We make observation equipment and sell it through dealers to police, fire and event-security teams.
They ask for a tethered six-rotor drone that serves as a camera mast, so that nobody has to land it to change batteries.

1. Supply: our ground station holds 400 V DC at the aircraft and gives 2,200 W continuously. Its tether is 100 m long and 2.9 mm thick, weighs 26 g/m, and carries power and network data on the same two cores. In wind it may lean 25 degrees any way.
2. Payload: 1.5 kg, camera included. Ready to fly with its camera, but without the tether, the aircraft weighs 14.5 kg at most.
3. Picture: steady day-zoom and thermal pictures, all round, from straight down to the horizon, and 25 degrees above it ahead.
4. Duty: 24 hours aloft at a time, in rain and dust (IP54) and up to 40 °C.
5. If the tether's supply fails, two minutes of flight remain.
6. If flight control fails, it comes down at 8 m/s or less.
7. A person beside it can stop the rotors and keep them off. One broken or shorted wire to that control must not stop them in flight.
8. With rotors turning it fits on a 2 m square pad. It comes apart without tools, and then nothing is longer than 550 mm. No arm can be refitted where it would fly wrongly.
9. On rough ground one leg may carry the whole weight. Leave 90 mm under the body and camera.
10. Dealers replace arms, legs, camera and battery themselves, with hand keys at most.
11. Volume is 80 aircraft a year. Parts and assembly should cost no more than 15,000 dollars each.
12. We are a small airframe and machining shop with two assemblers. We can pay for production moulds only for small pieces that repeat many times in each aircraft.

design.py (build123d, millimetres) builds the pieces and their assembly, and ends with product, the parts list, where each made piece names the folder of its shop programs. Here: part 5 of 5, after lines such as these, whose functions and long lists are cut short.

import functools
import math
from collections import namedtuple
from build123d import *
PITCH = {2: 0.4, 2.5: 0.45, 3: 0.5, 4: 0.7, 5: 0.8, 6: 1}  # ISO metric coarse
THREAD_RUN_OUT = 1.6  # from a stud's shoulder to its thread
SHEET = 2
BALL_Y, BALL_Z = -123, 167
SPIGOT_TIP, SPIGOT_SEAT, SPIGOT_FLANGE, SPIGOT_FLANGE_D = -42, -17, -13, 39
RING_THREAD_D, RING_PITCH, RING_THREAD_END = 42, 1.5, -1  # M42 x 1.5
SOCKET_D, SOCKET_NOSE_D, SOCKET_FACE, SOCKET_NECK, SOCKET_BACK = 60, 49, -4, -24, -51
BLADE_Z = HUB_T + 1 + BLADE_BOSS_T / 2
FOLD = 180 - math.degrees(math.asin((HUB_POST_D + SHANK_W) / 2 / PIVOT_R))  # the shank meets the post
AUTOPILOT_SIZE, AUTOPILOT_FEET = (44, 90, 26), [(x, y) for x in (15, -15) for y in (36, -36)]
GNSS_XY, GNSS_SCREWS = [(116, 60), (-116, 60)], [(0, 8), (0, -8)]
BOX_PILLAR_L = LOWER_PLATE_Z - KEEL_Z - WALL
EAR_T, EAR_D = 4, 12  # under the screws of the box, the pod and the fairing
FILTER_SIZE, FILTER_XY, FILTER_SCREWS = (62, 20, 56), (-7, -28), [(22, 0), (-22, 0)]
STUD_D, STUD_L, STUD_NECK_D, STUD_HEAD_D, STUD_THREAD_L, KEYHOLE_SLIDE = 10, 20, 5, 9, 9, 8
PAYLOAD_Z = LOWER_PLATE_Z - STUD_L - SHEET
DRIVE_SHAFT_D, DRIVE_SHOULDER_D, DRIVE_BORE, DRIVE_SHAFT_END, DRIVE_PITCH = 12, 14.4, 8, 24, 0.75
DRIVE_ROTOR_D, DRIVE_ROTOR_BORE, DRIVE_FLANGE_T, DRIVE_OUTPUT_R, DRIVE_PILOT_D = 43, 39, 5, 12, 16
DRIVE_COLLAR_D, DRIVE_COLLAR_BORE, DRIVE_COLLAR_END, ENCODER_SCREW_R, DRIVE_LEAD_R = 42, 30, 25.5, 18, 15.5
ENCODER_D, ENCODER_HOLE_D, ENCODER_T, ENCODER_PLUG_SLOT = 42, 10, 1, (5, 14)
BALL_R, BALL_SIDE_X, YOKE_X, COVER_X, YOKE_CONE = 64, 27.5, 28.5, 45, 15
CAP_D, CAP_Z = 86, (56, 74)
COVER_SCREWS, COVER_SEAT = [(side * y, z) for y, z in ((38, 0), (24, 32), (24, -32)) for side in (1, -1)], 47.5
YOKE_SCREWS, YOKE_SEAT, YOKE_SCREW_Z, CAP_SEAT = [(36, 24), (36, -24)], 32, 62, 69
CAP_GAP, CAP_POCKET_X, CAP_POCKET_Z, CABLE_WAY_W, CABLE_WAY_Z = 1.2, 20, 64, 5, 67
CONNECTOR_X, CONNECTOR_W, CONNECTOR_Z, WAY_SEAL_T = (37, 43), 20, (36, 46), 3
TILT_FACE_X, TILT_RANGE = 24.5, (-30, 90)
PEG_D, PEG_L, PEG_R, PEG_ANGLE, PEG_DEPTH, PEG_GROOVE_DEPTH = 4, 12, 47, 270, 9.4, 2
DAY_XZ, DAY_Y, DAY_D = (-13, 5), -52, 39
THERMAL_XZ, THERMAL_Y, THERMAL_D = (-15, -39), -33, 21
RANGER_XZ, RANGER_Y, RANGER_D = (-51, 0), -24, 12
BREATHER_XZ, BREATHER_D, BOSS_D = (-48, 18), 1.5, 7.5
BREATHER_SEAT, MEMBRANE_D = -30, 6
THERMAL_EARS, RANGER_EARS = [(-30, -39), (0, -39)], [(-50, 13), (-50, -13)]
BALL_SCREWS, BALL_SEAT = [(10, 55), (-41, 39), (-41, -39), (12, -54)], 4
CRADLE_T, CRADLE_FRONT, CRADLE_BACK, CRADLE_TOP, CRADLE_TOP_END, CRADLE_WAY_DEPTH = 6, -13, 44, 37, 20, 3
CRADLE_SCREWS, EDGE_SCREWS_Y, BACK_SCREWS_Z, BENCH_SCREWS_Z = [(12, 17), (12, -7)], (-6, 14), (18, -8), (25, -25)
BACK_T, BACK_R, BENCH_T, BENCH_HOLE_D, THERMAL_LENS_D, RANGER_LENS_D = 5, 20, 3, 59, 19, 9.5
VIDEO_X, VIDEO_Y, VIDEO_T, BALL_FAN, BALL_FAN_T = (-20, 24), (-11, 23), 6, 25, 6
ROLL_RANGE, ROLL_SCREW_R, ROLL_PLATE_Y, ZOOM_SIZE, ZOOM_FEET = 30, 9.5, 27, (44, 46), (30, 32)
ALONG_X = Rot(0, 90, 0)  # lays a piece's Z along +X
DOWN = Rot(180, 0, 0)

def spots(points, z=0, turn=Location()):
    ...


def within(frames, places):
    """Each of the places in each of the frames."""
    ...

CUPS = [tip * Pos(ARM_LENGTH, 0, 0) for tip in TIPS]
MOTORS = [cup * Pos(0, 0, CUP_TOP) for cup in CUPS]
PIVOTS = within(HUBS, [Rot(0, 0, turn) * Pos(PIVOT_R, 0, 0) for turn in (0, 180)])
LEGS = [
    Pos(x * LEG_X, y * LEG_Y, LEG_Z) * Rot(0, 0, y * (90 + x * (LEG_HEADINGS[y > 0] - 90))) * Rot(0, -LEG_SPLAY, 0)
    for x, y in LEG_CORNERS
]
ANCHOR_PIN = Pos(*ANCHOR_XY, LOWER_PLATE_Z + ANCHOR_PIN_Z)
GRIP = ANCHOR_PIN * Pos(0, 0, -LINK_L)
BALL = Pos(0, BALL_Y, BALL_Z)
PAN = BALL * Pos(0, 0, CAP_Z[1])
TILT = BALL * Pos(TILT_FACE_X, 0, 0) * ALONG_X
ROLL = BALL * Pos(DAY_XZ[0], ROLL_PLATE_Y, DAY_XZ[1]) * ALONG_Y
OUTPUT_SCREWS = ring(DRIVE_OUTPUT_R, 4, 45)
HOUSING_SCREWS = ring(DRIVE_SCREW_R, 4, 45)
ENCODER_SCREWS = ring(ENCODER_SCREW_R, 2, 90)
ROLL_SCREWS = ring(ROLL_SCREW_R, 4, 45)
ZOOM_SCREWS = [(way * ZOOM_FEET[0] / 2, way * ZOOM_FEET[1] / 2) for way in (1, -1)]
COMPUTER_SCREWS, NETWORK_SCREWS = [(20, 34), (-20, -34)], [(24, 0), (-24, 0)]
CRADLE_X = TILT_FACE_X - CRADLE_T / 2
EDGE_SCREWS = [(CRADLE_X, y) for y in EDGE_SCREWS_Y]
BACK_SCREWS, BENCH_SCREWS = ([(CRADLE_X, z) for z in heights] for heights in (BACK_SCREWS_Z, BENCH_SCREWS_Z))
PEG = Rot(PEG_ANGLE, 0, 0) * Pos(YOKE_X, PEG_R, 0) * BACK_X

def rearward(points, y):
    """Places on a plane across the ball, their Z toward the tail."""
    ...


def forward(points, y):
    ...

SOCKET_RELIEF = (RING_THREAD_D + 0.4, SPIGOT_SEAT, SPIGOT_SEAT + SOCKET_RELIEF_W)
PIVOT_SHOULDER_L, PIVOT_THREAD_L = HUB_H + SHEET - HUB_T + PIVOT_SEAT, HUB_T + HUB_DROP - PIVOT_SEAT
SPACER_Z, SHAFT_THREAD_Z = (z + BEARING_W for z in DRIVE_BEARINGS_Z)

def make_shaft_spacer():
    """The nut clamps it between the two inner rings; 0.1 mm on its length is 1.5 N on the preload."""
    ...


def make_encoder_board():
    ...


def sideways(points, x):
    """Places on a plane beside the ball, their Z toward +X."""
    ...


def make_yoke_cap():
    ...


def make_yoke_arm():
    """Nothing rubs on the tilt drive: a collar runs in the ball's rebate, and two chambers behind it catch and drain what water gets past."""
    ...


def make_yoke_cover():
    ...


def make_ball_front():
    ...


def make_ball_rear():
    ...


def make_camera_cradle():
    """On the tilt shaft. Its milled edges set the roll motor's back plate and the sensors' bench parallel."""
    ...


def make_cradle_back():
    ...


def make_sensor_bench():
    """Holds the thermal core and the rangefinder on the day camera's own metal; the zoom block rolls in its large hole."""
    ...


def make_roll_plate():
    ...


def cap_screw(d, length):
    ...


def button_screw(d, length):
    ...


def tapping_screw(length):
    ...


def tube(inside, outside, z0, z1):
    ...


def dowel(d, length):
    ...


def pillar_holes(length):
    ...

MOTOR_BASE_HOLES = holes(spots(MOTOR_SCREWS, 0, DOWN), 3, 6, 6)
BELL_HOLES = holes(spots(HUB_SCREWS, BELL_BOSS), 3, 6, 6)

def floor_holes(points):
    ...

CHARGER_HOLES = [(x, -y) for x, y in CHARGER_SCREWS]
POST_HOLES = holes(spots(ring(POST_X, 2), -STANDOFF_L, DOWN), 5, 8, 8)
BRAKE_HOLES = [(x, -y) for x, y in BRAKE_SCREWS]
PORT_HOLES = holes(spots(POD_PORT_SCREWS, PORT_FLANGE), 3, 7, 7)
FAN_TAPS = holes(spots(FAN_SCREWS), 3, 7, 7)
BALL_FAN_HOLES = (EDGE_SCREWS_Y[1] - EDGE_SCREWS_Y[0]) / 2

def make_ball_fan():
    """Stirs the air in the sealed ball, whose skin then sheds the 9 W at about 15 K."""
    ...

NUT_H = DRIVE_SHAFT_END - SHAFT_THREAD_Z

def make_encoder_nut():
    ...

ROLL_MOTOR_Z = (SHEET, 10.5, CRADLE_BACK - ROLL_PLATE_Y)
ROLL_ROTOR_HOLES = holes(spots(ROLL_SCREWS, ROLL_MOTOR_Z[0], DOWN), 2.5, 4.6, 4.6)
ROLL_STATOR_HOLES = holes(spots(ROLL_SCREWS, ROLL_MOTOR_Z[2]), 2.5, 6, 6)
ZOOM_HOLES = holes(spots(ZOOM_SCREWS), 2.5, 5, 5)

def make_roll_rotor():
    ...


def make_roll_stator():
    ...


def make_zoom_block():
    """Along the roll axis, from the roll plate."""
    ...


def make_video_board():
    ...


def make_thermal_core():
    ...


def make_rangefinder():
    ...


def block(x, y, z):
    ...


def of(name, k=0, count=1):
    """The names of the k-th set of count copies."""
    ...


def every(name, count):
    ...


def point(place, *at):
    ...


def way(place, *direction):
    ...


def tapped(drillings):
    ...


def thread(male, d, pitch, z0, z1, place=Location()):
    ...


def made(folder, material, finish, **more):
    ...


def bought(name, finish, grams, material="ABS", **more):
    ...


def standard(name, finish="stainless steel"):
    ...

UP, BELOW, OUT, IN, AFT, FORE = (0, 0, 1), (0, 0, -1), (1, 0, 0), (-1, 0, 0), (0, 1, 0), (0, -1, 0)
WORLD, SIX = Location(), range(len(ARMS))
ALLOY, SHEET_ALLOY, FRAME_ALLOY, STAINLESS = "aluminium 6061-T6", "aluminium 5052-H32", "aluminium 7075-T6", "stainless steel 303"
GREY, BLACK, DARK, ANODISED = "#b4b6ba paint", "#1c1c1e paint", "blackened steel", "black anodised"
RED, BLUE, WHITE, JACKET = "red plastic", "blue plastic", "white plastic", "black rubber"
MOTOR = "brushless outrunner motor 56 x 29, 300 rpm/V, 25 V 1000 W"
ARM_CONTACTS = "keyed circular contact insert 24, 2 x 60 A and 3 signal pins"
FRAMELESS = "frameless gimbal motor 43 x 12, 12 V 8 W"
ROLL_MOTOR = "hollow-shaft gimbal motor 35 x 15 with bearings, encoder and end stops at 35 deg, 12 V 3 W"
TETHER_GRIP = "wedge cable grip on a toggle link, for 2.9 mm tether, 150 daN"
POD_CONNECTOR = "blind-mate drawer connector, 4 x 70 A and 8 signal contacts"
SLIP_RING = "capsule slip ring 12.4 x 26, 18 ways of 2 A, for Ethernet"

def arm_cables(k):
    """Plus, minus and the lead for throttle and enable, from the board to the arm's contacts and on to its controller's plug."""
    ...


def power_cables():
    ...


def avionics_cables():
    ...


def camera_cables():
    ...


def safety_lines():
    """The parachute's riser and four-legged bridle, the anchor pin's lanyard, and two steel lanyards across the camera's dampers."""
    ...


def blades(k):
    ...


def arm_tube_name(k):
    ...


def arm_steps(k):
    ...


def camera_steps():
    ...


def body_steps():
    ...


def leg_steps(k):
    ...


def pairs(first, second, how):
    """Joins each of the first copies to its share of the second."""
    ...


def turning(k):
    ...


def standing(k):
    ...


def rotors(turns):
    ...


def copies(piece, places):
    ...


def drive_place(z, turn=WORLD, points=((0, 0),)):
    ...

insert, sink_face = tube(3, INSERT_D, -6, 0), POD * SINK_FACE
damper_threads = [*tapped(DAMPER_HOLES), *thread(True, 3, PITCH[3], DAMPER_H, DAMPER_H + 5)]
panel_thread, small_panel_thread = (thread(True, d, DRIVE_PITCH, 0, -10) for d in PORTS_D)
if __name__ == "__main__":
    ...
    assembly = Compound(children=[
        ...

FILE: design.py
        *copies(make_shaft_spacer(), drive_place(SPACER_Z)),  # Shaft spacer
        *copies(make_encoder_nut(), drive_place(SHAFT_THREAD_Z)),  # Encoder nut
        *copies(make_encoder_board(), drive_place(DRIVE_COLLAR_END)),  # Encoder board
        *copies(cap_screw(2, 5), drive_place(DRIVE_COLLAR_END + ENCODER_T, WORLD, ENCODER_SCREWS)),  # Encoder screw
        BALL * make_yoke_cap(),  # Yoke cap-1
        BALL * block((DRIVE_ROTOR_D / 2 - 3, COVER_X - 3), CABLE_WAY_W + 1, (CAP_Z[1] - WAY_SEAL_T, CAP_Z[1])),  # Cable way seal-1
        *copies(cap_screw(3, 10), within([BALL], spots(OUTPUT_SCREWS, CAP_SEAT, DOWN))),  # Cap screw
        BALL * make_yoke_arm(),  # Yoke arm-1
        BALL * block(CONNECTOR_X, CONNECTOR_W, CONNECTOR_Z),  # Yoke connector-1
        *copies(insert, within([BALL], spots(YOKE_SCREWS, CAP_Z[0]))),  # Yoke insert
        *copies(cap_screw(3, 12), within([BALL], spots(YOKE_SCREWS, YOKE_SCREW_Z))),  # Yoke screw
        BALL * PEG * Pos(0, 0, -PEG_DEPTH) * dowel(PEG_D, PEG_L),  # Stop peg-1
        *copies(cap_screw(3, 12), within(within([BALL], sideways(HOUSING_SCREWS, YOKE_SEAT)), [DOWN])),  # Tilt housing screw
        BALL * make_yoke_cover(),  # Yoke cover-1
        *copies(tapping_screw(9.5), within([BALL], sideways(COVER_SCREWS, COVER_SEAT))),  # Cover screw
        BALL * make_camera_cradle(),  # Camera cradle-1
        *copies(button_screw(3, 10), within([TILT], spots(OUTPUT_SCREWS, -CRADLE_T, DOWN))),  # Cradle screw
        BALL * make_cradle_back(),  # Cradle back-1
        *copies(button_screw(3, 10), within([BALL], rearward(BACK_SCREWS, CRADLE_BACK + BACK_T))),  # Cradle back screw
        BALL * make_sensor_bench(),  # Sensor bench-1
        *copies(button_screw(3, 8), within([BALL], forward(BENCH_SCREWS, CRADLE_FRONT - BENCH_T))),  # Bench screw
        BALL * make_video_board(),  # Video board-1
        *copies(button_screw(2.5, 10), within([BALL], spots(EDGE_SCREWS, CRADLE_TOP + VIDEO_T))),  # Video screw
        BALL * Pos(CRADLE_X - BALL_FAN_HOLES, sum(EDGE_SCREWS_Y) / 2, -CRADLE_TOP) * make_ball_fan(),  # Ball fan-1
        *copies(button_screw(2.5, 10), within([BALL], spots(EDGE_SCREWS, -CRADLE_TOP - BALL_FAN_T, DOWN))),  # Ball fan screw
        ROLL * make_roll_stator(),  # Roll stator-1
        *copies(button_screw(2.5, 10), within([ROLL], spots(ROLL_SCREWS, ROLL_MOTOR_Z[2] + BACK_T))),  # Roll stator screw
        ROLL * make_roll_rotor(),  # Roll rotor-1
        ROLL * make_roll_plate(),  # Roll plate-1
        *copies(button_screw(2.5, 6), within([ROLL], spots(ROLL_SCREWS, 0, DOWN))),  # Roll rotor screw
        ROLL * make_zoom_block(),  # Zoom block-1
        *copies(button_screw(2.5, 6), within([ROLL], spots(ZOOM_SCREWS, SHEET))),  # Zoom screw
        BALL * make_ball_rear(),  # Ball rear-1
        *copies(button_screw(3, 8), within([BALL], rearward(CRADLE_SCREWS, CRADLE_BACK + BACK_T + EAR_T))),  # Shell seat screw
        BALL * make_ball_front(),  # Ball front-1
        *copies(tapping_screw(9.5), within([BALL], rearward(BALL_SCREWS, BALL_SEAT))),  # Ball screw
        BALL * rearward([DAY_XZ], DAY_Y)[0] * tube(0, DAY_D + 3, 0, 2),  # Day window-1
        BALL * rearward([THERMAL_XZ], THERMAL_Y)[0] * tube(0, THERMAL_D + 2, 0, 1.5),  # Thermal window-1
        BALL * rearward([RANGER_XZ], RANGER_Y)[0] * tube(0, RANGER_D + 2, 0, 1),  # Rangefinder window-1
        BALL * rearward([BREATHER_XZ], BREATHER_SEAT)[0] * tube(0, MEMBRANE_D, 0, 0.2),  # Breather membrane-1
        BALL * make_thermal_core(),  # Thermal core-1
        BALL * make_rangefinder(),  # Rangefinder-1
        *copies(cap_screw(2, 5), within([BALL], rearward([*THERMAL_EARS, *RANGER_EARS], CRADLE_FRONT + SHEET))),  # Sensor screw
    ])

    product = {
        "name": "Tethered hexacopter with a stabilised day and thermal camera",
        "yearly": 80,
        "pieces": {
            "Shell": made("shell", "ASA", GREY),
            "Belly": made("belly", "ASA", GREY),
            "Shell lug": made("shell_lug", "PA12", "white plastic"),
            "Parachute lid": made("parachute_lid", "PA12", GREY),
            "Nose fairing": made("nose_fairing", "PA12", GREY),
            "Battery box": made("battery_box", "PA12", GREY),
            "Battery pad": made("battery_pad", "foam", "black rubber"),
            "Power pod": made("power_pod", "PA12", GREY),
            "Pod cowl": made("pod_cowl", "PA12", GREY),
            "Contact bridge": made("contact_bridge", "PA12", "white plastic"),
            "Heat sink": made("heat_sink", "aluminium 6063-T6", "aluminium"),
            "Lower plate": made("lower_plate", FRAME_ALLOY, ANODISED),
            "Upper plate": made("upper_plate", FRAME_ALLOY, ANODISED),
            "Payload plate": made("payload_plate", ALLOY, ANODISED),
            "Payload stud": made("payload_stud", STAINLESS, "stainless steel", threads=thread(True, 4, PITCH[4], THREAD_RUN_OUT, STUD_THREAD_L)),
            "Hanger spacer": made("hanger_spacer", ALLOY, "aluminium"),
            "Tether anchor": made("tether_anchor", ALLOY, ANODISED),
            "Arm socket": made("arm_socket", ALLOY, ANODISED, threads=thread(False, RING_THREAD_D, RING_PITCH, SOCKET_RELIEF[2], SOCKET_FACE, ALONG_X)),
            "Arm spigot": made("arm_spigot", ALLOY, ANODISED),
            "Tube bush": made("tube_bush", ALLOY, ANODISED),
            "Lock ring": made("lock_ring", ALLOY, ANODISED, threads=thread(True, RING_THREAD_D, RING_PITCH, SPIGOT_FLANGE, RING_THREAD_END)),
            "Trim ring": made("trim_ring", ALLOY, "#3c3e42 anodised"),
            "Arm end": made("arm_end", ALLOY, ANODISED),
            "Motor cup": made("motor_cup", ALLOY, ANODISED),
            "Lamp lens": made("lamp_lens", "PC", "#26282c plastic"),
            "Propeller hub": made("propeller_hub", ALLOY, ANODISED),
            "Hub cap": made("hub_cap", ALLOY, ANODISED),
            "Blade CCW": made("blade_ccw", "PA6-GF30", "black plastic"),
            "Blade CW": made("blade_cw", "PA6-GF30", "black plastic"),
            "Leg mount": made("leg_mount", ALLOY, ANODISED),
            "Leg socket": made("leg_socket", ALLOY, ANODISED),
            "Foot": made("foot", "rubber EPDM", "black rubber"),
            "Pan base": made("pan_base", "PA12", GREY),
            "Yoke cap": made("yoke_cap", "PA12", GREY),
            "Yoke arm": made("yoke_arm", "PA12", GREY),
            "Yoke cover": made("yoke_cover", "PA12", GREY),
            "Ball front": made("ball_front", "PA12", GREY),
            "Ball rear": made("ball_rear", "PA12", GREY),
            "Camera cradle": made("camera_cradle", ALLOY, "aluminium"),
            "Cradle back": made("cradle_back", ALLOY, "aluminium"),
            "Sensor bench": made("sensor_bench", ALLOY, "aluminium"),
            "Roll plate": made("roll_plate", SHEET_ALLOY, "aluminium"),
            "Drive housing": made("drive_housing", ALLOY, "aluminium"),
            "Drive shaft": made("drive_shaft", ALLOY, "aluminium"),
            "Shaft spacer": made("shaft_spacer", ALLOY, "aluminium"),
            "Distribution board": made("distribution_board", "FR4", "green plastic"),
            "Lamp board": made("lamp_board", "FR4", "white plastic"),
            "Encoder board": made("encoder_board", "FR4", "green plastic"),
            "Arm tube CCW": bought("woven carbon tube 30 x 28 x 360, cut and cross-drilled, cant +3 deg", BLACK, 50, "carbon fibre"),
            "Arm tube CW": bought("woven carbon tube 30 x 28 x 360, cut and cross-drilled, cant -3 deg", BLACK, 50, "carbon fibre"),
            "Wire sleeve": bought("nylon insulating sleeve 8 x 9", WHITE, 0.3, "PA6"),
            "Leg tube": bought("woven carbon tube 16 x 14 x 311, ground, cut and cross-drilled", BLACK, 23, "carbon fibre"),
            "Leg clip": bought("double snap button U spring clip for 14 mm bore, strip 5 x 0.6, its ends 16 wider when free", "stainless steel", 3.7, "stainless spring steel 301", flexible=True),
            "Arm receptacle": bought(ARM_CONTACTS + ", sockets", "#c8781e plastic", 16, "PBT-GF30 V0"),
            "Arm plug": bought(ARM_CONTACTS + ", pins", "#c8781e plastic", 16, "PBT-GF30 V0"),
            "Motor base": bought(MOTOR, ANODISED, 29, ALLOY, threads=tapped(MOTOR_BASE_HOLES)),
            "Motor stator": bought(MOTOR, "copper", 135, "copper"),
            "Motor bell": bought(MOTOR, ANODISED, 105, "steel C45", threads=tapped(BELL_HOLES)),
            "Motor bearing outer": standard("BEARING 696"),
            "Motor bearing inner": standard("BEARING 696"),
            "Motor shim": bought("wave washer 6.1 x 8.6 x 0.5", DARK, 0.1, "spring steel"),
            "Motor clip": standard("DIN6799 5", DARK),
            "Speed controller": bought(
                "potted brushless speed controller 25 V (6 to 8 cells, 35 V at most) 40 A, 60 A peak, two-way DShot, with enable input, 5 V lamp outputs and two sockets",
                "black plastic", 26,
            ),
            "Supply plug": bought("keyed latching plug with snap-in crimp contacts, 2 x 60 A peak and 3 signal", "#c8781e plastic", 1.5, "PBT-GF30 V0"),
            "Phase plug": bought("keyed latching motor plug, 3 x 60 A peak", "#c8781e plastic", 1.5, "PBT-GF30 V0"),
            "Phase grommet": bought("slit oval rubber cable bung for a 14 x 6 slot", "black rubber", 0.2, "silicone"),
            "Thermal pad": bought("die-cut thermal gap pad 4.5 thick, 6 W/m K", "dark grey plastic", 6, "silicone"),
            "Pivot screw": bought(
                "low-head shoulder screw 5 x 12, M4, with locking patch", DARK, 3, "alloy steel 42CrMo4",
                threads=thread(True, 4, PITCH[4], -PIVOT_SHOULDER_L, -PIVOT_SHOULDER_L - PIVOT_THREAD_L),
            ),
            "Blade bush": bought("wrapped plain bush 5 x 7 x 6, steel-backed", "steel", 0.8, "stainless steel 304"),
            "Blade washer": standard("NYLON M5", "black plastic"),
            "Blade spring washer": bought("light wave spring 5.3 x 10, 1.4 free, 25 N at 0.6", DARK, 0.1, "stainless spring steel 301"),
            "Ball plunger": bought("press-in ball plunger 4 x 5, 12 N", "stainless steel", 0.3, STAINLESS),
            "Spigot seal": standard("ORING 27x1.5", "black rubber"),
            "Ring seal": bought("self-adhesive EPDM sponge washer 43 x 49 x 3", "black rubber", 0.2, "foam"),
            "Breather membrane": bought("self-adhesive vent membrane 6 x 0.2 on a polyester carrier", WHITE, 0.01, "PET", flexible=True),
            "Peel strip": bought("painted polyester tape 20 x 0.2", GREY, 0.5, "PET", flexible=True),
            "Leg seal": standard("ORING 28x2", "black rubber"),
            "Rim seal": bought("self-adhesive EPDM sponge tape 6 x 3.5", "black rubber", 5, "foam"),
            "Cable way seal": bought("EPDM sponge strip 6 x 3", "black rubber", 0.1, "foam"),
            "Collar seal": bought("EPDM sponge tube 21 x 14.5, 17 long, squeezed to 11.5", "black rubber", 0.5, "foam"),
            "Anchor collar": bought("EPDM sponge tube 21 x 14.5, 28 long, squeezed to 19.5", "black rubber", 0.8, "foam"),
            **{name: bought("self-adhesive EPDM sponge tape 3 x 3", "black rubber", 0.6, "foam") for name in ("Box seal", "Pod seal", "Sink seal")},
            "Lid seal": bought("self-adhesive soft semi-closed EPDM sponge tape 3 x 3, 10 kPa when squeezed by a third", "black rubber", 0.4, "foam"),
            "Lead sleeve": bought("nylon insulating sleeve 2.9 x 10.5", WHITE, 0.1, "PA6"),
            "Pod grommet": bought("rubber cable bung for a 5 mm hole", "black rubber", 0.1, "rubber EPDM"),
            "Pod vent": bought("membrane vent plug M12, IP67", "black plastic", 2, "PA6", threads=panel_thread),
            "Pod receptacle": bought(POD_CONNECTOR + ", socket half", "black plastic", 40, "PBT-GF30 V0", threads=tapped(PORT_HOLES)),
            "Pod plug": bought(POD_CONNECTOR + ", shrouded pin half", "black plastic", 30, "PBT-GF30 V0"),
            "Converter": bought(
                "regulated converter 400 V to 25 V, 1300 W, 96 %, reinforced isolation, with constant-current limit set to 42 A, droop sharing and output ideal diode",
                "black plastic", 170, ALLOY,
            ),
            "Brake resistor": bought(
                "aluminium-housed braking resistor 0.18 ohm, 60 W, 600 J in a pulse, opens safely on overload, with XT60 lead", "aluminium", 60, ALLOY,
                threads=tapped(floor_holes(BRAKE_HOLES)),
            ),
            "Tether filter": bought(
                "double-insulated tether inlet module 400 V 8 A: fuse, surge limiter, filter and power-line modem",
                "aluminium", 140, ALLOY, threads=tapped(floor_holes(FILTER_SCREWS)),
            ),
            "Fan": bought("fan 40 x 20, 12 V 3 W, IP55, with M3 inserts", "black plastic", 30, threads=tapped(FAN_TAPS)),
            "Ball fan": bought("fan 25 x 6, 5 V 0.3 W", "black plastic", 4),
            "Tether socket": bought("all-insulated push-pull panel socket M12, 2 pins, 600 V 10 A, IP67", "black plastic", 6, "PBT-GF30 V0", threads=panel_thread),
            "Tether plug": bought("all-insulated push-pull cable plug, 2 shrouded contacts, 600 V 10 A, IP67", "black plastic", 7, "PBT-GF30 V0"),
            "Payload socket": bought("keyed push-pull panel socket M12, 8 poles, 30 V 2 A, IP67", "black plastic", 6, "PBT-GF30 V0", threads=panel_thread),
            "Payload plug": bought("keyed push-pull cable plug, 8 poles, 30 V 2 A, IP67", "black plastic", 7, "PBT-GF30 V0"),
            "Stop socket": bought("keyed push-pull panel socket M8, 4 poles, 30 V 1 A, IP67", "black plastic", 3, "PBT-GF30 V0", threads=small_panel_thread),
            "Stop plug": bought("keyed push-pull cable plug, 4 poles, 30 V 1 A, IP67", "black plastic", 4, "PBT-GF30 V0"),
            "Yoke connector": bought("latching in-line connector pair, 20 ways of 2 A", WHITE, 1.5, "PA6"),
            "Battery pin": bought("insulated 8 mm bullet contact, pin, 200 A", RED, 10, "PBT-GF30 V0"),
            "Battery socket": bought("insulated 8 mm bullet contact, shrouded socket, 200 A", RED, 8, "PBT-GF30 V0"),
            "Tether link": bought(TETHER_GRIP, DARK, 9, "stainless steel 316"),
            "Tether grip": bought(TETHER_GRIP, DARK, 12, "stainless steel 316"),
            "Anchor pin": bought("quick-release ball-lock pin 5 x 14, with lanyard", "stainless steel", 8, STAINLESS),
            "Bridle eye": bought("eye screw M4 x 10, breaks at 4 kN", "stainless steel", 4.5, "stainless steel 316", threads=thread(True, 4, PITCH[4], 0, -10)),
            "Battery": bought("lithium polymer battery 6S 22.2 V 5 Ah 45C with fuse, protection circuit, balancer, thermistor and heater", "blue plastic", 850),
            "Charger": bought(
                "battery backup module 25 V: 6S charger 50 W, 2 A to 24.6 V, ideal diode 200 A behind an off switch with enable input, current shunt, CAN status",
                "aluminium", 170, ALLOY, threads=tapped([*floor_holes(CHARGER_HOLES), *POST_HOLES]),
            ),
            "Autopilot": bought("autopilot with triple inertial sensors, barometers and two supply inputs, 5 V 3 W", "#e06a1e plastic", 80, threads=tapped(floor_holes(AUTOPILOT_FEET))),
            "Companion computer": bought("cased companion computer 5 V 5 W", "aluminium", 110, ALLOY, threads=tapped(floor_holes(COMPUTER_SCREWS))),
            "Ethernet switch": bought("five-port Ethernet switch 12 V 1 W", "dark grey plastic", 35, threads=tapped(floor_holes(NETWORK_SCREWS))),
            "Radio": bought("2.4 GHz network radio with inside antennas, 12 V 5 W", "dark grey plastic", 55, threads=tapped(floor_holes(NETWORK_SCREWS))),
            "Stop receiver": bought("self-adhesive latching radio stop receiver, 10 m range, 5 V, one normally open contact 30 V 1 A", "dark grey plastic", 5),
            "GNSS receiver": bought("four-constellation GNSS receiver with compass, on its mast, 5 V 0.5 W", "black plastic", 35, threads=tapped(floor_holes(GNSS_SCREWS))),
            "Parachute": bought(
                "7 m2 ultralight parachute in a 1.3 litre canister, with bridle, 250 N spring ejector and self-powered trigger with its own receiver", BLACK, 750, "carbon fibre",
            ),
            "Stop button": bought("latching push button switch M12, two poles normally open, 30 V 1 A, IP67", "black plastic", 5, threads=thread(True, 12, DRIVE_PITCH, 0, -9.5)),
            "Drive stator": bought(FRAMELESS, "copper", 30, "copper"),
            "Drive rotor": bought(FRAMELESS, "steel", 23, "steel C45"),
            "Drive bearing outer": standard("BEARING 6801"),
            "Drive bearing inner": standard("BEARING 6801"),
            "Bearing spring": bought("crest-to-crest wave spring 18.2 x 20.8, 5 free, 30 N at 3", "stainless steel", 0.6, "stainless spring steel 301"),
            "Encoder nut": bought("encoder ring magnet on its ring nut M12 x 0.75", "nickel", 6, "stainless steel 304", threads=thread(False, DRIVE_SHAFT_D, DRIVE_PITCH, 0, NUT_H)),
            "Slip ring body": bought(SLIP_RING, "black plastic", 6),
            "Slip ring rotor": bought(SLIP_RING, "black plastic", 3),
            "Slip ring hose": bought("silicone hose 4.8 x 7.9, 50 Shore A, cut to 18.5", "black rubber", 0.7, "silicone"),
            "Roll stator": bought(ROLL_MOTOR, ANODISED, 26, ALLOY, threads=tapped(ROLL_STATOR_HOLES)),
            "Roll rotor": bought(ROLL_MOTOR, ANODISED, 18, ALLOY, threads=tapped(ROLL_ROTOR_HOLES)),
            "Zoom block": bought("compact 30x zoom camera block 44 x 46 x 75, 1/5 inch sensor, 2.8-84 mm, 1920 x 1080, 12 V 4 W", "black plastic", 190, threads=tapped(ZOOM_HOLES)),
            "Thermal core": bought("thermal camera core 640 x 480, 9 Hz, 3.3 V 1 W", "dark grey plastic", 30, ALLOY),
            "Rangefinder": bought("eye-safe laser rangefinder module 3 km, 5 V 1 W", "dark grey plastic", 20, ALLOY),
            "Video board": bought("video encoder that turns the thermal picture level, and three-axis gimbal controller with inertial sensor, 12 V 3 W", "green plastic", 18),
            "Day window": bought("coated glass window 42 x 2", "#16181c plastic", 7, "glass"),
            "Thermal window": bought("germanium window 23 x 1.5", "#16181c plastic", 3.3, "glass"),
            "Rangefinder window": bought("coated glass window 14 x 1", "#16181c plastic", 0.4, "glass"),
            # The camera rides at about 25 Hz and the autopilot at 28 Hz, well under the rotors' 69 Hz
            "Camera damper": bought("silicone vibration mount 10 x 12, 6 N/mm, M3 male and female", "blue rubber", 2.5, "silicone", threads=damper_threads),
            "Autopilot damper": bought("silicone gel mount 8 x 12, 0.6 N/mm, M3 male and female", "blue rubber", 1.5, "silicone", threads=damper_threads),
            **{
                name: bought(f"hexagon spacer M3, cut to {length}", "aluminium", round(0.06 * length, 1), ALLOY, threads=tapped(pillar_holes(length)))
                for name, length in (("Box pillar", BOX_PILLAR_L), ("Lock pillar", STUD_L))
            },
            "Thumb screw": bought("knurled thumb screw DIN 464 M3 x 8, with locking patch", "stainless steel", 3.5, STAINLESS, threads=thread(True, 3, PITCH[3], 0, -8)),
            "Ear limiter": bought("knurled heat-set compression limiter for M3, 6 x 4, head 9 x 1", "brass", 1.1, "brass"),
            "Belly washer": bought("large washer ISO 7093 M3, 3.2 x 9 x 0.8", "stainless steel", 0.35, "stainless steel 304"),
            "Hanger standoff": standard("STANDOFF M3x14"),
            **{name: standard("STANDOFF M3x8") for name in ("Board standoff", "Parachute standoff")},
            **{name: standard("INSERT M3x6", "brass") for name in ("Lug insert", "Base insert", "Yoke insert", "Pod insert", "Bridge insert")},
            "Key pin": standard("ISO2338 3x6"),
            "Receptacle pin": standard("ISO2338 2.5x10"),
            "Plug pin": standard("ISO2338 2.5x8"),
            "Stop peg": standard("ISO2338 4x12"),
            "Stud nut": standard("ISO10511 M4"),
            "Anchor screw": standard("ISO7380 M6x16"),
            "Post screw": standard("ISO7380 M5x8"),
            "Stop socket nut": standard("ISO4035 M8x0.75"),
            "Panel nut": standard("ISO4035 M12x0.75"),
            **{name: standard("ISO7380 M4x10") for name in ("Lower frame screw", "Upper frame screw", "Leg mount screw")},
            **{name: standard("ISO7380 M3x10") for name in ("Cradle screw", "Cradle back screw")},
            **{name: standard("ISO7380 M3x8") for name in ("Hanger screw", "Board screw", "Belly screw", "Shell screw", "Pod floor screw", "Fan screw")},
            **{name: standard("ISO7380 M3x8") for name in ("Sleeve screw", "Shell seat screw", "Bench screw")},
            **{name: standard("ISO7380 M3x6") for name in ("Avionics screw", "Camera damper screw")},
            **{name: standard("ISO7380 M2.5x6", DARK) for name in ("Lens screw", "Roll rotor screw", "Zoom screw")},
            **{name: standard("ISO7380 M2.5x10", DARK) for name in ("Video screw", "Ball fan screw", "Roll stator screw")},
            **{name: standard("ISO4762 M3x12") for name in ("Box screw", "Pod screw", "Fairing screw", "Yoke screw", "Tilt housing screw")},
            **{name: standard("TAPPING 2.2x9.5") for name in ("Cover screw", "Ball screw", "Pod plug screw")},
            "Slip ring screw": standard("TAPPING 2.2x6.5"),
            "Ring stop": standard("ISO4762 M4x8"),
            "Cross screw": standard("ISO4762 M3x6", DARK),
            "Hub screw": standard("ISO7380 M3x18", DARK),
            **{name: standard("ISO4762 M3x20") for name in ("Arm end screw", "Converter screw")},
            "Controller screw": standard("ISO4762 M2.5x14"),
            "Motor screw": standard("ISO4762 M3x8"),
            "Leg socket screw": standard("ISO4762 M6x20"),
            "Sink screw": standard("ISO4762 M3x14"),
            "Pan housing screw": standard("ISO4762 M3x6"),
            **{name: standard("ISO4762 M3x10") for name in ("Cap screw", "Parachute screw")},
            **{name: standard("ISO4762 M2x5") for name in ("Encoder screw", "Sensor screw")},
        },
        "bodies": {
            "frame": ["Lower plate-1"],
            **{
                f"rotor {k + 1}": [
                    *(name for piece in ("Motor bell", "Motor shim", "Motor clip", "Propeller hub", "Hub cap") for name in of(piece, k)),
                    *(name for piece in ("Motor bearing inner", "Hub screw", "Pivot screw", "Blade washer", "Blade spring washer") for name in of(piece, k, 2)),
                ]
                for k in SIX
            },
            **{f"blade {2 * k + i + 1}": [name, *of("Blade bush", 2 * k + i)] for k in SIX for i, name in enumerate(blades(k))},
            "yoke": [
                *turning(0), *standing(1), "Slip ring rotor-1", "Slip ring hose-1", "Yoke cap-1", "Yoke arm-1", "Yoke cover-1", "Stop peg-1", *every("Cap screw", 4),
                *every("Yoke insert", 2), *every("Yoke screw", 2), *every("Tilt housing screw", 4), *every("Cover screw", 6), "Cable way seal-1", "Yoke connector-1",
            ],
            "ball": [
                *turning(1), "Camera cradle-1", "Video board-1", "Roll stator-1", "Ball rear-1", "Ball front-1", "Thermal core-1", "Rangefinder-1",
                "Day window-1", "Thermal window-1", "Rangefinder window-1", *every("Cradle screw", 4), *every("Video screw", 2), *every("Roll stator screw", 4),
                *every("Shell seat screw", 2), *every("Ball screw", 4), *every("Sensor screw", 4), "Cradle back-1", "Sensor bench-1", "Ball fan-1", "Breather membrane-1",
                *every("Cradle back screw", 2), *every("Bench screw", 2), *every("Ball fan screw", 2),
            ],
            "tether link": ["Tether link-1"],
            "tether grip": ["Tether grip-1"],
            "day camera": ["Roll rotor-1", "Roll plate-1", "Zoom block-1", *every("Roll rotor screw", 4), *every("Zoom screw", 2)],
        },
        # The screws that pass a lens or the belly have a nylon patch and go in dry, since threadlocker crazes PC and ASA
        # Every screw in a metal thread that has no nylon insert or patch is set with medium threadlocker, and the converters lie on thermal paste
        "joins": [
            *pairs([*every("Hanger standoff", 12), *every("Board standoff", 4), *every("Parachute standoff", 2)], ["Lower plate-1"], "press"),  # hardened, for 7075
            *pairs(every("Hanger spacer", 12), every("Hanger standoff", 12), "glue"),  # so that they stay when the belly comes off
            *pairs(every("Ear limiter", 8), ["Nose fairing-1", "Nose fairing-1", "Power pod-1", "Pod cowl-1"], "press"),
            *(join for plug in ("Supply plug", "Phase plug") for join in pairs(every(plug, 6), every("Speed controller", 6), "press")),  # they latch
            *(join for pin in ("Key pin", "Receptacle pin") for join in pairs(every(pin, 6), every("Arm socket", 6), "press")),
            *(join for pin in ("Plug pin", "Ball plunger") for join in pairs(every(pin, 6), every("Arm spigot", 6), "press")),
            *pairs(every("Ring seal", 6), every("Arm socket", 6), "glue"),
            *pairs(every("Blade bush", 12), [name for k in SIX for name in blades(k)], "press"),
            *pairs(every("Arm receptacle", 6), every("Arm socket", 6), "glue"),
            *pairs(every("Arm plug", 6), every("Arm spigot", 6), "glue"),
            *([*arm_tube_name(k), *of(piece, k), "glue"] for k in SIX for piece in ("Arm spigot", "Arm end")),
            *([*arm_tube_name(k), bush, "glue"] for k in SIX for bush in of("Tube bush", k, 2)),
            *pairs(every("Wire sleeve", 6), every("Arm end", 6), "glue"),
            *pairs(every("Motor stator", 6), every("Motor base", 6), "press"),
            *pairs(every("Motor bearing outer", 12), every("Motor base", 6), "press"),

            *pairs(every("Motor bearing inner", 12), every("Motor bell", 6), "press"),
            *pairs(every("Motor clip", 6), every("Motor bell", 6), "snap"),
            *pairs([*every("Shell lug", 8), *every("Trim ring", 6), "Peel strip-1"], ["Shell-1"], "glue"),
            *pairs(every("Lug insert", 8), every("Shell lug", 8), "press"),  # knurled and melted in, as are the other inserts
            ["Rim seal-1", "Belly-1", "glue"],
            *pairs(every("Stop receiver", 2), ["Upper plate-1"], "glue"),
            *pairs(every("Phase grommet", 6), every("Motor cup", 6), "press"),
            ["Pod grommet-1", "Heat sink-1", "press"],
            *pairs(every("Pod insert", 6), ["Power pod-1"], "press"),
            *pairs(every("Bridge insert", 2), ["Contact bridge-1"], "press"),
            ["Anchor pin-1", "Tether anchor-1", "snap"],
            ["Sink seal-1", "Power pod-1", "glue"],
            ["Battery pad-1", "Battery box-1", "glue"],
            ["Battery pad-2", "Battery-1", "glue"],
            ["Parachute lid-1", "Parachute-1", "snap"],
            # They latch, and a pull on the sleeve frees them
            *pairs(["Tether plug-1", "Payload plug-1", "Stop plug-1"], ["Tether socket-1", "Payload socket-1", "Stop socket-1"], "press"),
            *pairs(every("Battery pin", 2), ["Contact bridge-1"], "glue"),
            *pairs(every("Battery socket", 2), ["Battery box-1"], "glue"),
            *pairs(["Lid seal-1", "Box seal-1", "Pod seal-1"], ["Parachute lid-1", "Battery box-1", "Power pod-1"], "glue"),
            *pairs(every("Collar seal", 5), ["Lower plate-1"], "glue"),
            ["Anchor collar-1", "Tether anchor-1", "glue"],
            *pairs(every("Foot", 4), every("Leg tube", 4), "glue"),
            *pairs(every("Leg clip", 4), every("Leg tube", 4), "snap"),
            *pairs(every("Leg clip", 4), every("Leg socket", 4), "snap"),
            *pairs(every("Base insert", 4), ["Pan base-1"], "press"),
            *pairs(every("Yoke insert", 2), ["Yoke arm-1"], "press"),
            *pairs(["Stop peg-1", "Yoke connector-1"], ["Yoke arm-1"], "glue"),
            ["Cable way seal-1", "Yoke cap-1", "glue"],
            # The camera's screwed seams are bedded in peelable silicone sealant
            *pairs(["Yoke cover-1", "Yoke cap-1"], ["Yoke arm-1"], "glue"),
            ["Ball front-1", "Ball rear-1", "glue"],
            *pairs(["Ball front-1", "Ball rear-1"], ["Drive shaft-2"], "glue"),
            *pairs(every("Drive stator", 2), every("Drive housing", 2), "glue"),
            *pairs(every("Lead sleeve", 2), every("Drive housing", 2), "glue"),
            *pairs(every("Drive rotor", 2), every("Drive shaft", 2), "glue"),
            *pairs(every("Drive bearing outer", 4)[::2], every("Drive housing", 2), "press"),  # the lower ones, with retaining compound
            ["Slip ring hose-1", "Slip ring rotor-1", "press"],
            ["Slip ring hose-1", "Drive shaft-1", "glue"],
            *pairs(["Day window-1", "Thermal window-1", "Rangefinder window-1", "Breather membrane-1"], ["Ball front-1"], "glue"),
        ],
        "joints": [
            *({"name": f"rotor {k + 1}", "type": "hinge", "on": "frame", "moves": f"rotor {k + 1}", "at": point(MOTORS[k]), "axis": way(MOTORS[k], *UP)} for k in SIX),
            *(
                {
                    "name": f"fold {n + 1}", "type": "hinge", "on": f"rotor {n // 2 + 1}", "moves": f"blade {n + 1}", "at": point(pivot, 0, 0, BLADE_Z), "axis": way(pivot, *UP),
                    "range": [-math.floor(FOLD), math.floor(FOLD)], "holds_by": [f"Blade spring washer-{n + 1}", blades(n // 2)[n % 2]],
                }
                for n, pivot in enumerate(PIVOTS)
            ),
            {"name": "tether lean", "type": "hinge", "on": "frame", "moves": "tether link", "at": point(ANCHOR_PIN), "axis": OUT, "slack": True},
            {"name": "tether swing", "type": "hinge", "on": "tether link", "moves": "tether grip", "at": point(GRIP), "axis": AFT, "slack": True},
            {"name": "pan", "type": "hinge", "on": "frame", "moves": "yoke", "at": point(PAN), "axis": UP},
            {"name": "tilt", "type": "hinge", "on": "yoke", "moves": "ball", "at": point(BALL), "axis": OUT, "range": TILT_RANGE},
            {"name": "roll", "type": "hinge", "on": "ball", "moves": "day camera", "at": point(ROLL), "axis": AFT, "range": [-ROLL_RANGE, ROLL_RANGE]},
        ],
        # A rotor lifts 26 N at 4,160 rpm and 0.61 N m, a sixth of the 16 kg take-off mass, and 54 N at its peak torque.
        "drives": [
            *({"joint": f"rotor {k + 1}", "by": [*of("Motor stator", k), *of("Motor bell", k)], "rated": 0.8, "peak": 1.25, "speed": 36000} for k in SIX),
            *({"joint": joint, "by": [*of("Drive stator", k), *of("Drive rotor", k)], "rated": 0.12, "peak": 0.25, "speed": 120} for k, joint in enumerate(("pan", "tilt"))),
            {"joint": "roll", "by": ["Roll stator-1", "Roll rotor-1"], "rated": 0.04, "peak": 0.08, "speed": 120},
        ],
        "tools": [{"on": "Payload plate-1", "at": [0, BALL_Y, PAYLOAD_Z], "payload_kg": 1.5}],
        "balances": True,
        # Rails
        #   400 V 5.5 A: ground station, tether, plug, fuse and filter, two converters. The station adds the tether's drop, 6.9 V an ampere, so the aircraft sees 400 V.
        #     It floats, and is double-insulated from all that can be touched, so the aircraft has no earth.
        #   25 V bus: 77 A in hover, 113 A at the rotors' rated torque, about 200 A at full throttle, and 245 A at most while they speed up.
        #     The converters hold 25 V up to 84 A, which is the station's 2,200 W, by two 10 AWG pairs, the pod's connector and two XT90; above it they hold that current.
        #     The bus then sinks to the battery, which gives the rest: 29 A at rated torque, 161 A at most, 181 A on its own, by its fuse, an 8 AWG pair, the bullets,
        #     the charger's ideal diode and two M5 posts. Nothing flows back into it but the charger's 2 A, which stops as soon as the bus sinks.
        #     The charger's shunt tells the autopilot by CAN, which eases off while the battery helps, and lands on a lost tether.
        #   Braking: the board's chopper puts the brake resistor across the bus from 27.4 V down to 26.7 V; it takes up to 145 A, and keeps the bus under 29 V.
        #   12 V 5 A: the camera alone, 29 W. 12 V 3 A: radio, switch and fans, 12 W, each behind a resettable fuse.
        #   5 V 3 A: the autopilot's first input and one stop receiver, 4 W. 5 V 5 A: its second input, the other stop receiver, and the two computers behind resettable fuses, 14 W.
        #     These four step-downs are on the distribution board, each with its own fuse.
        #   Enable: two channels, each pulled up on the board from its own 5 V rail. Each arm, the charger and the autopilot has a branch of its own,
        #     fed from both channels through two diodes and 4.7 kilohms: a short on one branch leaves the others at 4 V, and a stray voltage gets no further.
        # Loads
        #   Each rotor motor: three phases from its 40 A controller by the phase plug; the supply plug brings a 14 AWG pair, enable and throttle from the arm's contacts.
        #   Each lamp board: 5 V from its controller. The pod's fans: 12 V from the board's rear edge through the pod's connector, one linked to the other.
        #   Pan, tilt and roll motors and their encoders: the video board's three drivers; those of pan and tilt through their encoder boards, pan by the slip ring.
        #   Zoom block, thermal core, rangefinder and the ball's fan: the video board, which has 12 V and Ethernet through the slip ring and the yoke's connector.
        #   GNSS receivers, parachute trigger and computers: the autopilot's ports. Modem, radio, computers and camera: the Ethernet switch.
        #   Slip ring: 12 V on two pairs, Ethernet on four ways, three phases and six encoder wires, 17 of its 18 ways.
        # Stops
        #   The latched button on the fairing shorts both channels, each by its own pole. That stops all six controllers and opens the battery's off switch.
        #   An open stop plug, or one shorted channel, stops nothing in flight. The autopilot sees the plug by a loop in the button's lead,
        #     and arms only after the button has been pressed and released once, which proves both poles.
        #   The radio switch at the pad's edge latches two receivers until it is released. Each shorts one channel and is fed from that channel's 5 V rail.
        #     The autopilot arms only after this switch, too, has been pressed and released once, which proves both receivers.
        #   The ground station's emergency stop sends motors-off by tether and by radio, then cuts the 400 V.
        #   The parachute's trigger shorts both channels when it fires, or on the pilot's own transmitter, without the autopilot.
        "cables": [*(run for k in SIX for run in arm_cables(k)), *power_cables(), *avionics_cables(), *camera_cables(), *safety_lines()],
        "order": [*body_steps(), *camera_steps(), *(step for k in range(len(LEGS)) for step in leg_steps(k)), *(step for k in SIX for step in arm_steps(k))],
        "show": [
            {"move": {**rotors(3), "tilt": 25}, "seconds": 1.5, "steady": True},
            {"move": {**rotors(7), "pan": 120, "tilt": 70, "roll": 20}, "seconds": 1.5, "steady": True},
            {"move": {**rotors(12), "pan": -80, "tilt": 30, "roll": -20}, "seconds": 2, "steady": True},
            {"move": {**rotors(15), "pan": 0, "tilt": 0, "roll": 0}, "seconds": 1.2, "steady": True},
        ],
        "spec": {
            "grams": 11900,
            "size": [1630, None, 450],
            "volts": 400, "watts": 2200, "ip": 54,
            "hot": {"Battery-1": 40},  # its warming film switches off there
            "loads": [
                *({"on": f"Motor cup-{k + 1}", "newtons": 54, "way": way(CUPS[k], *UP)} for k in (0, 1)),  # thrust at peak torque, on a corner arm and a side arm
                {"on": "Tether anchor-1", "newtons": 205, "way": BELOW},  # full thrust less the weight
                {"on": "Payload plate-1", "newtons": 50, "way": BELOW},
            ],
        },
    }
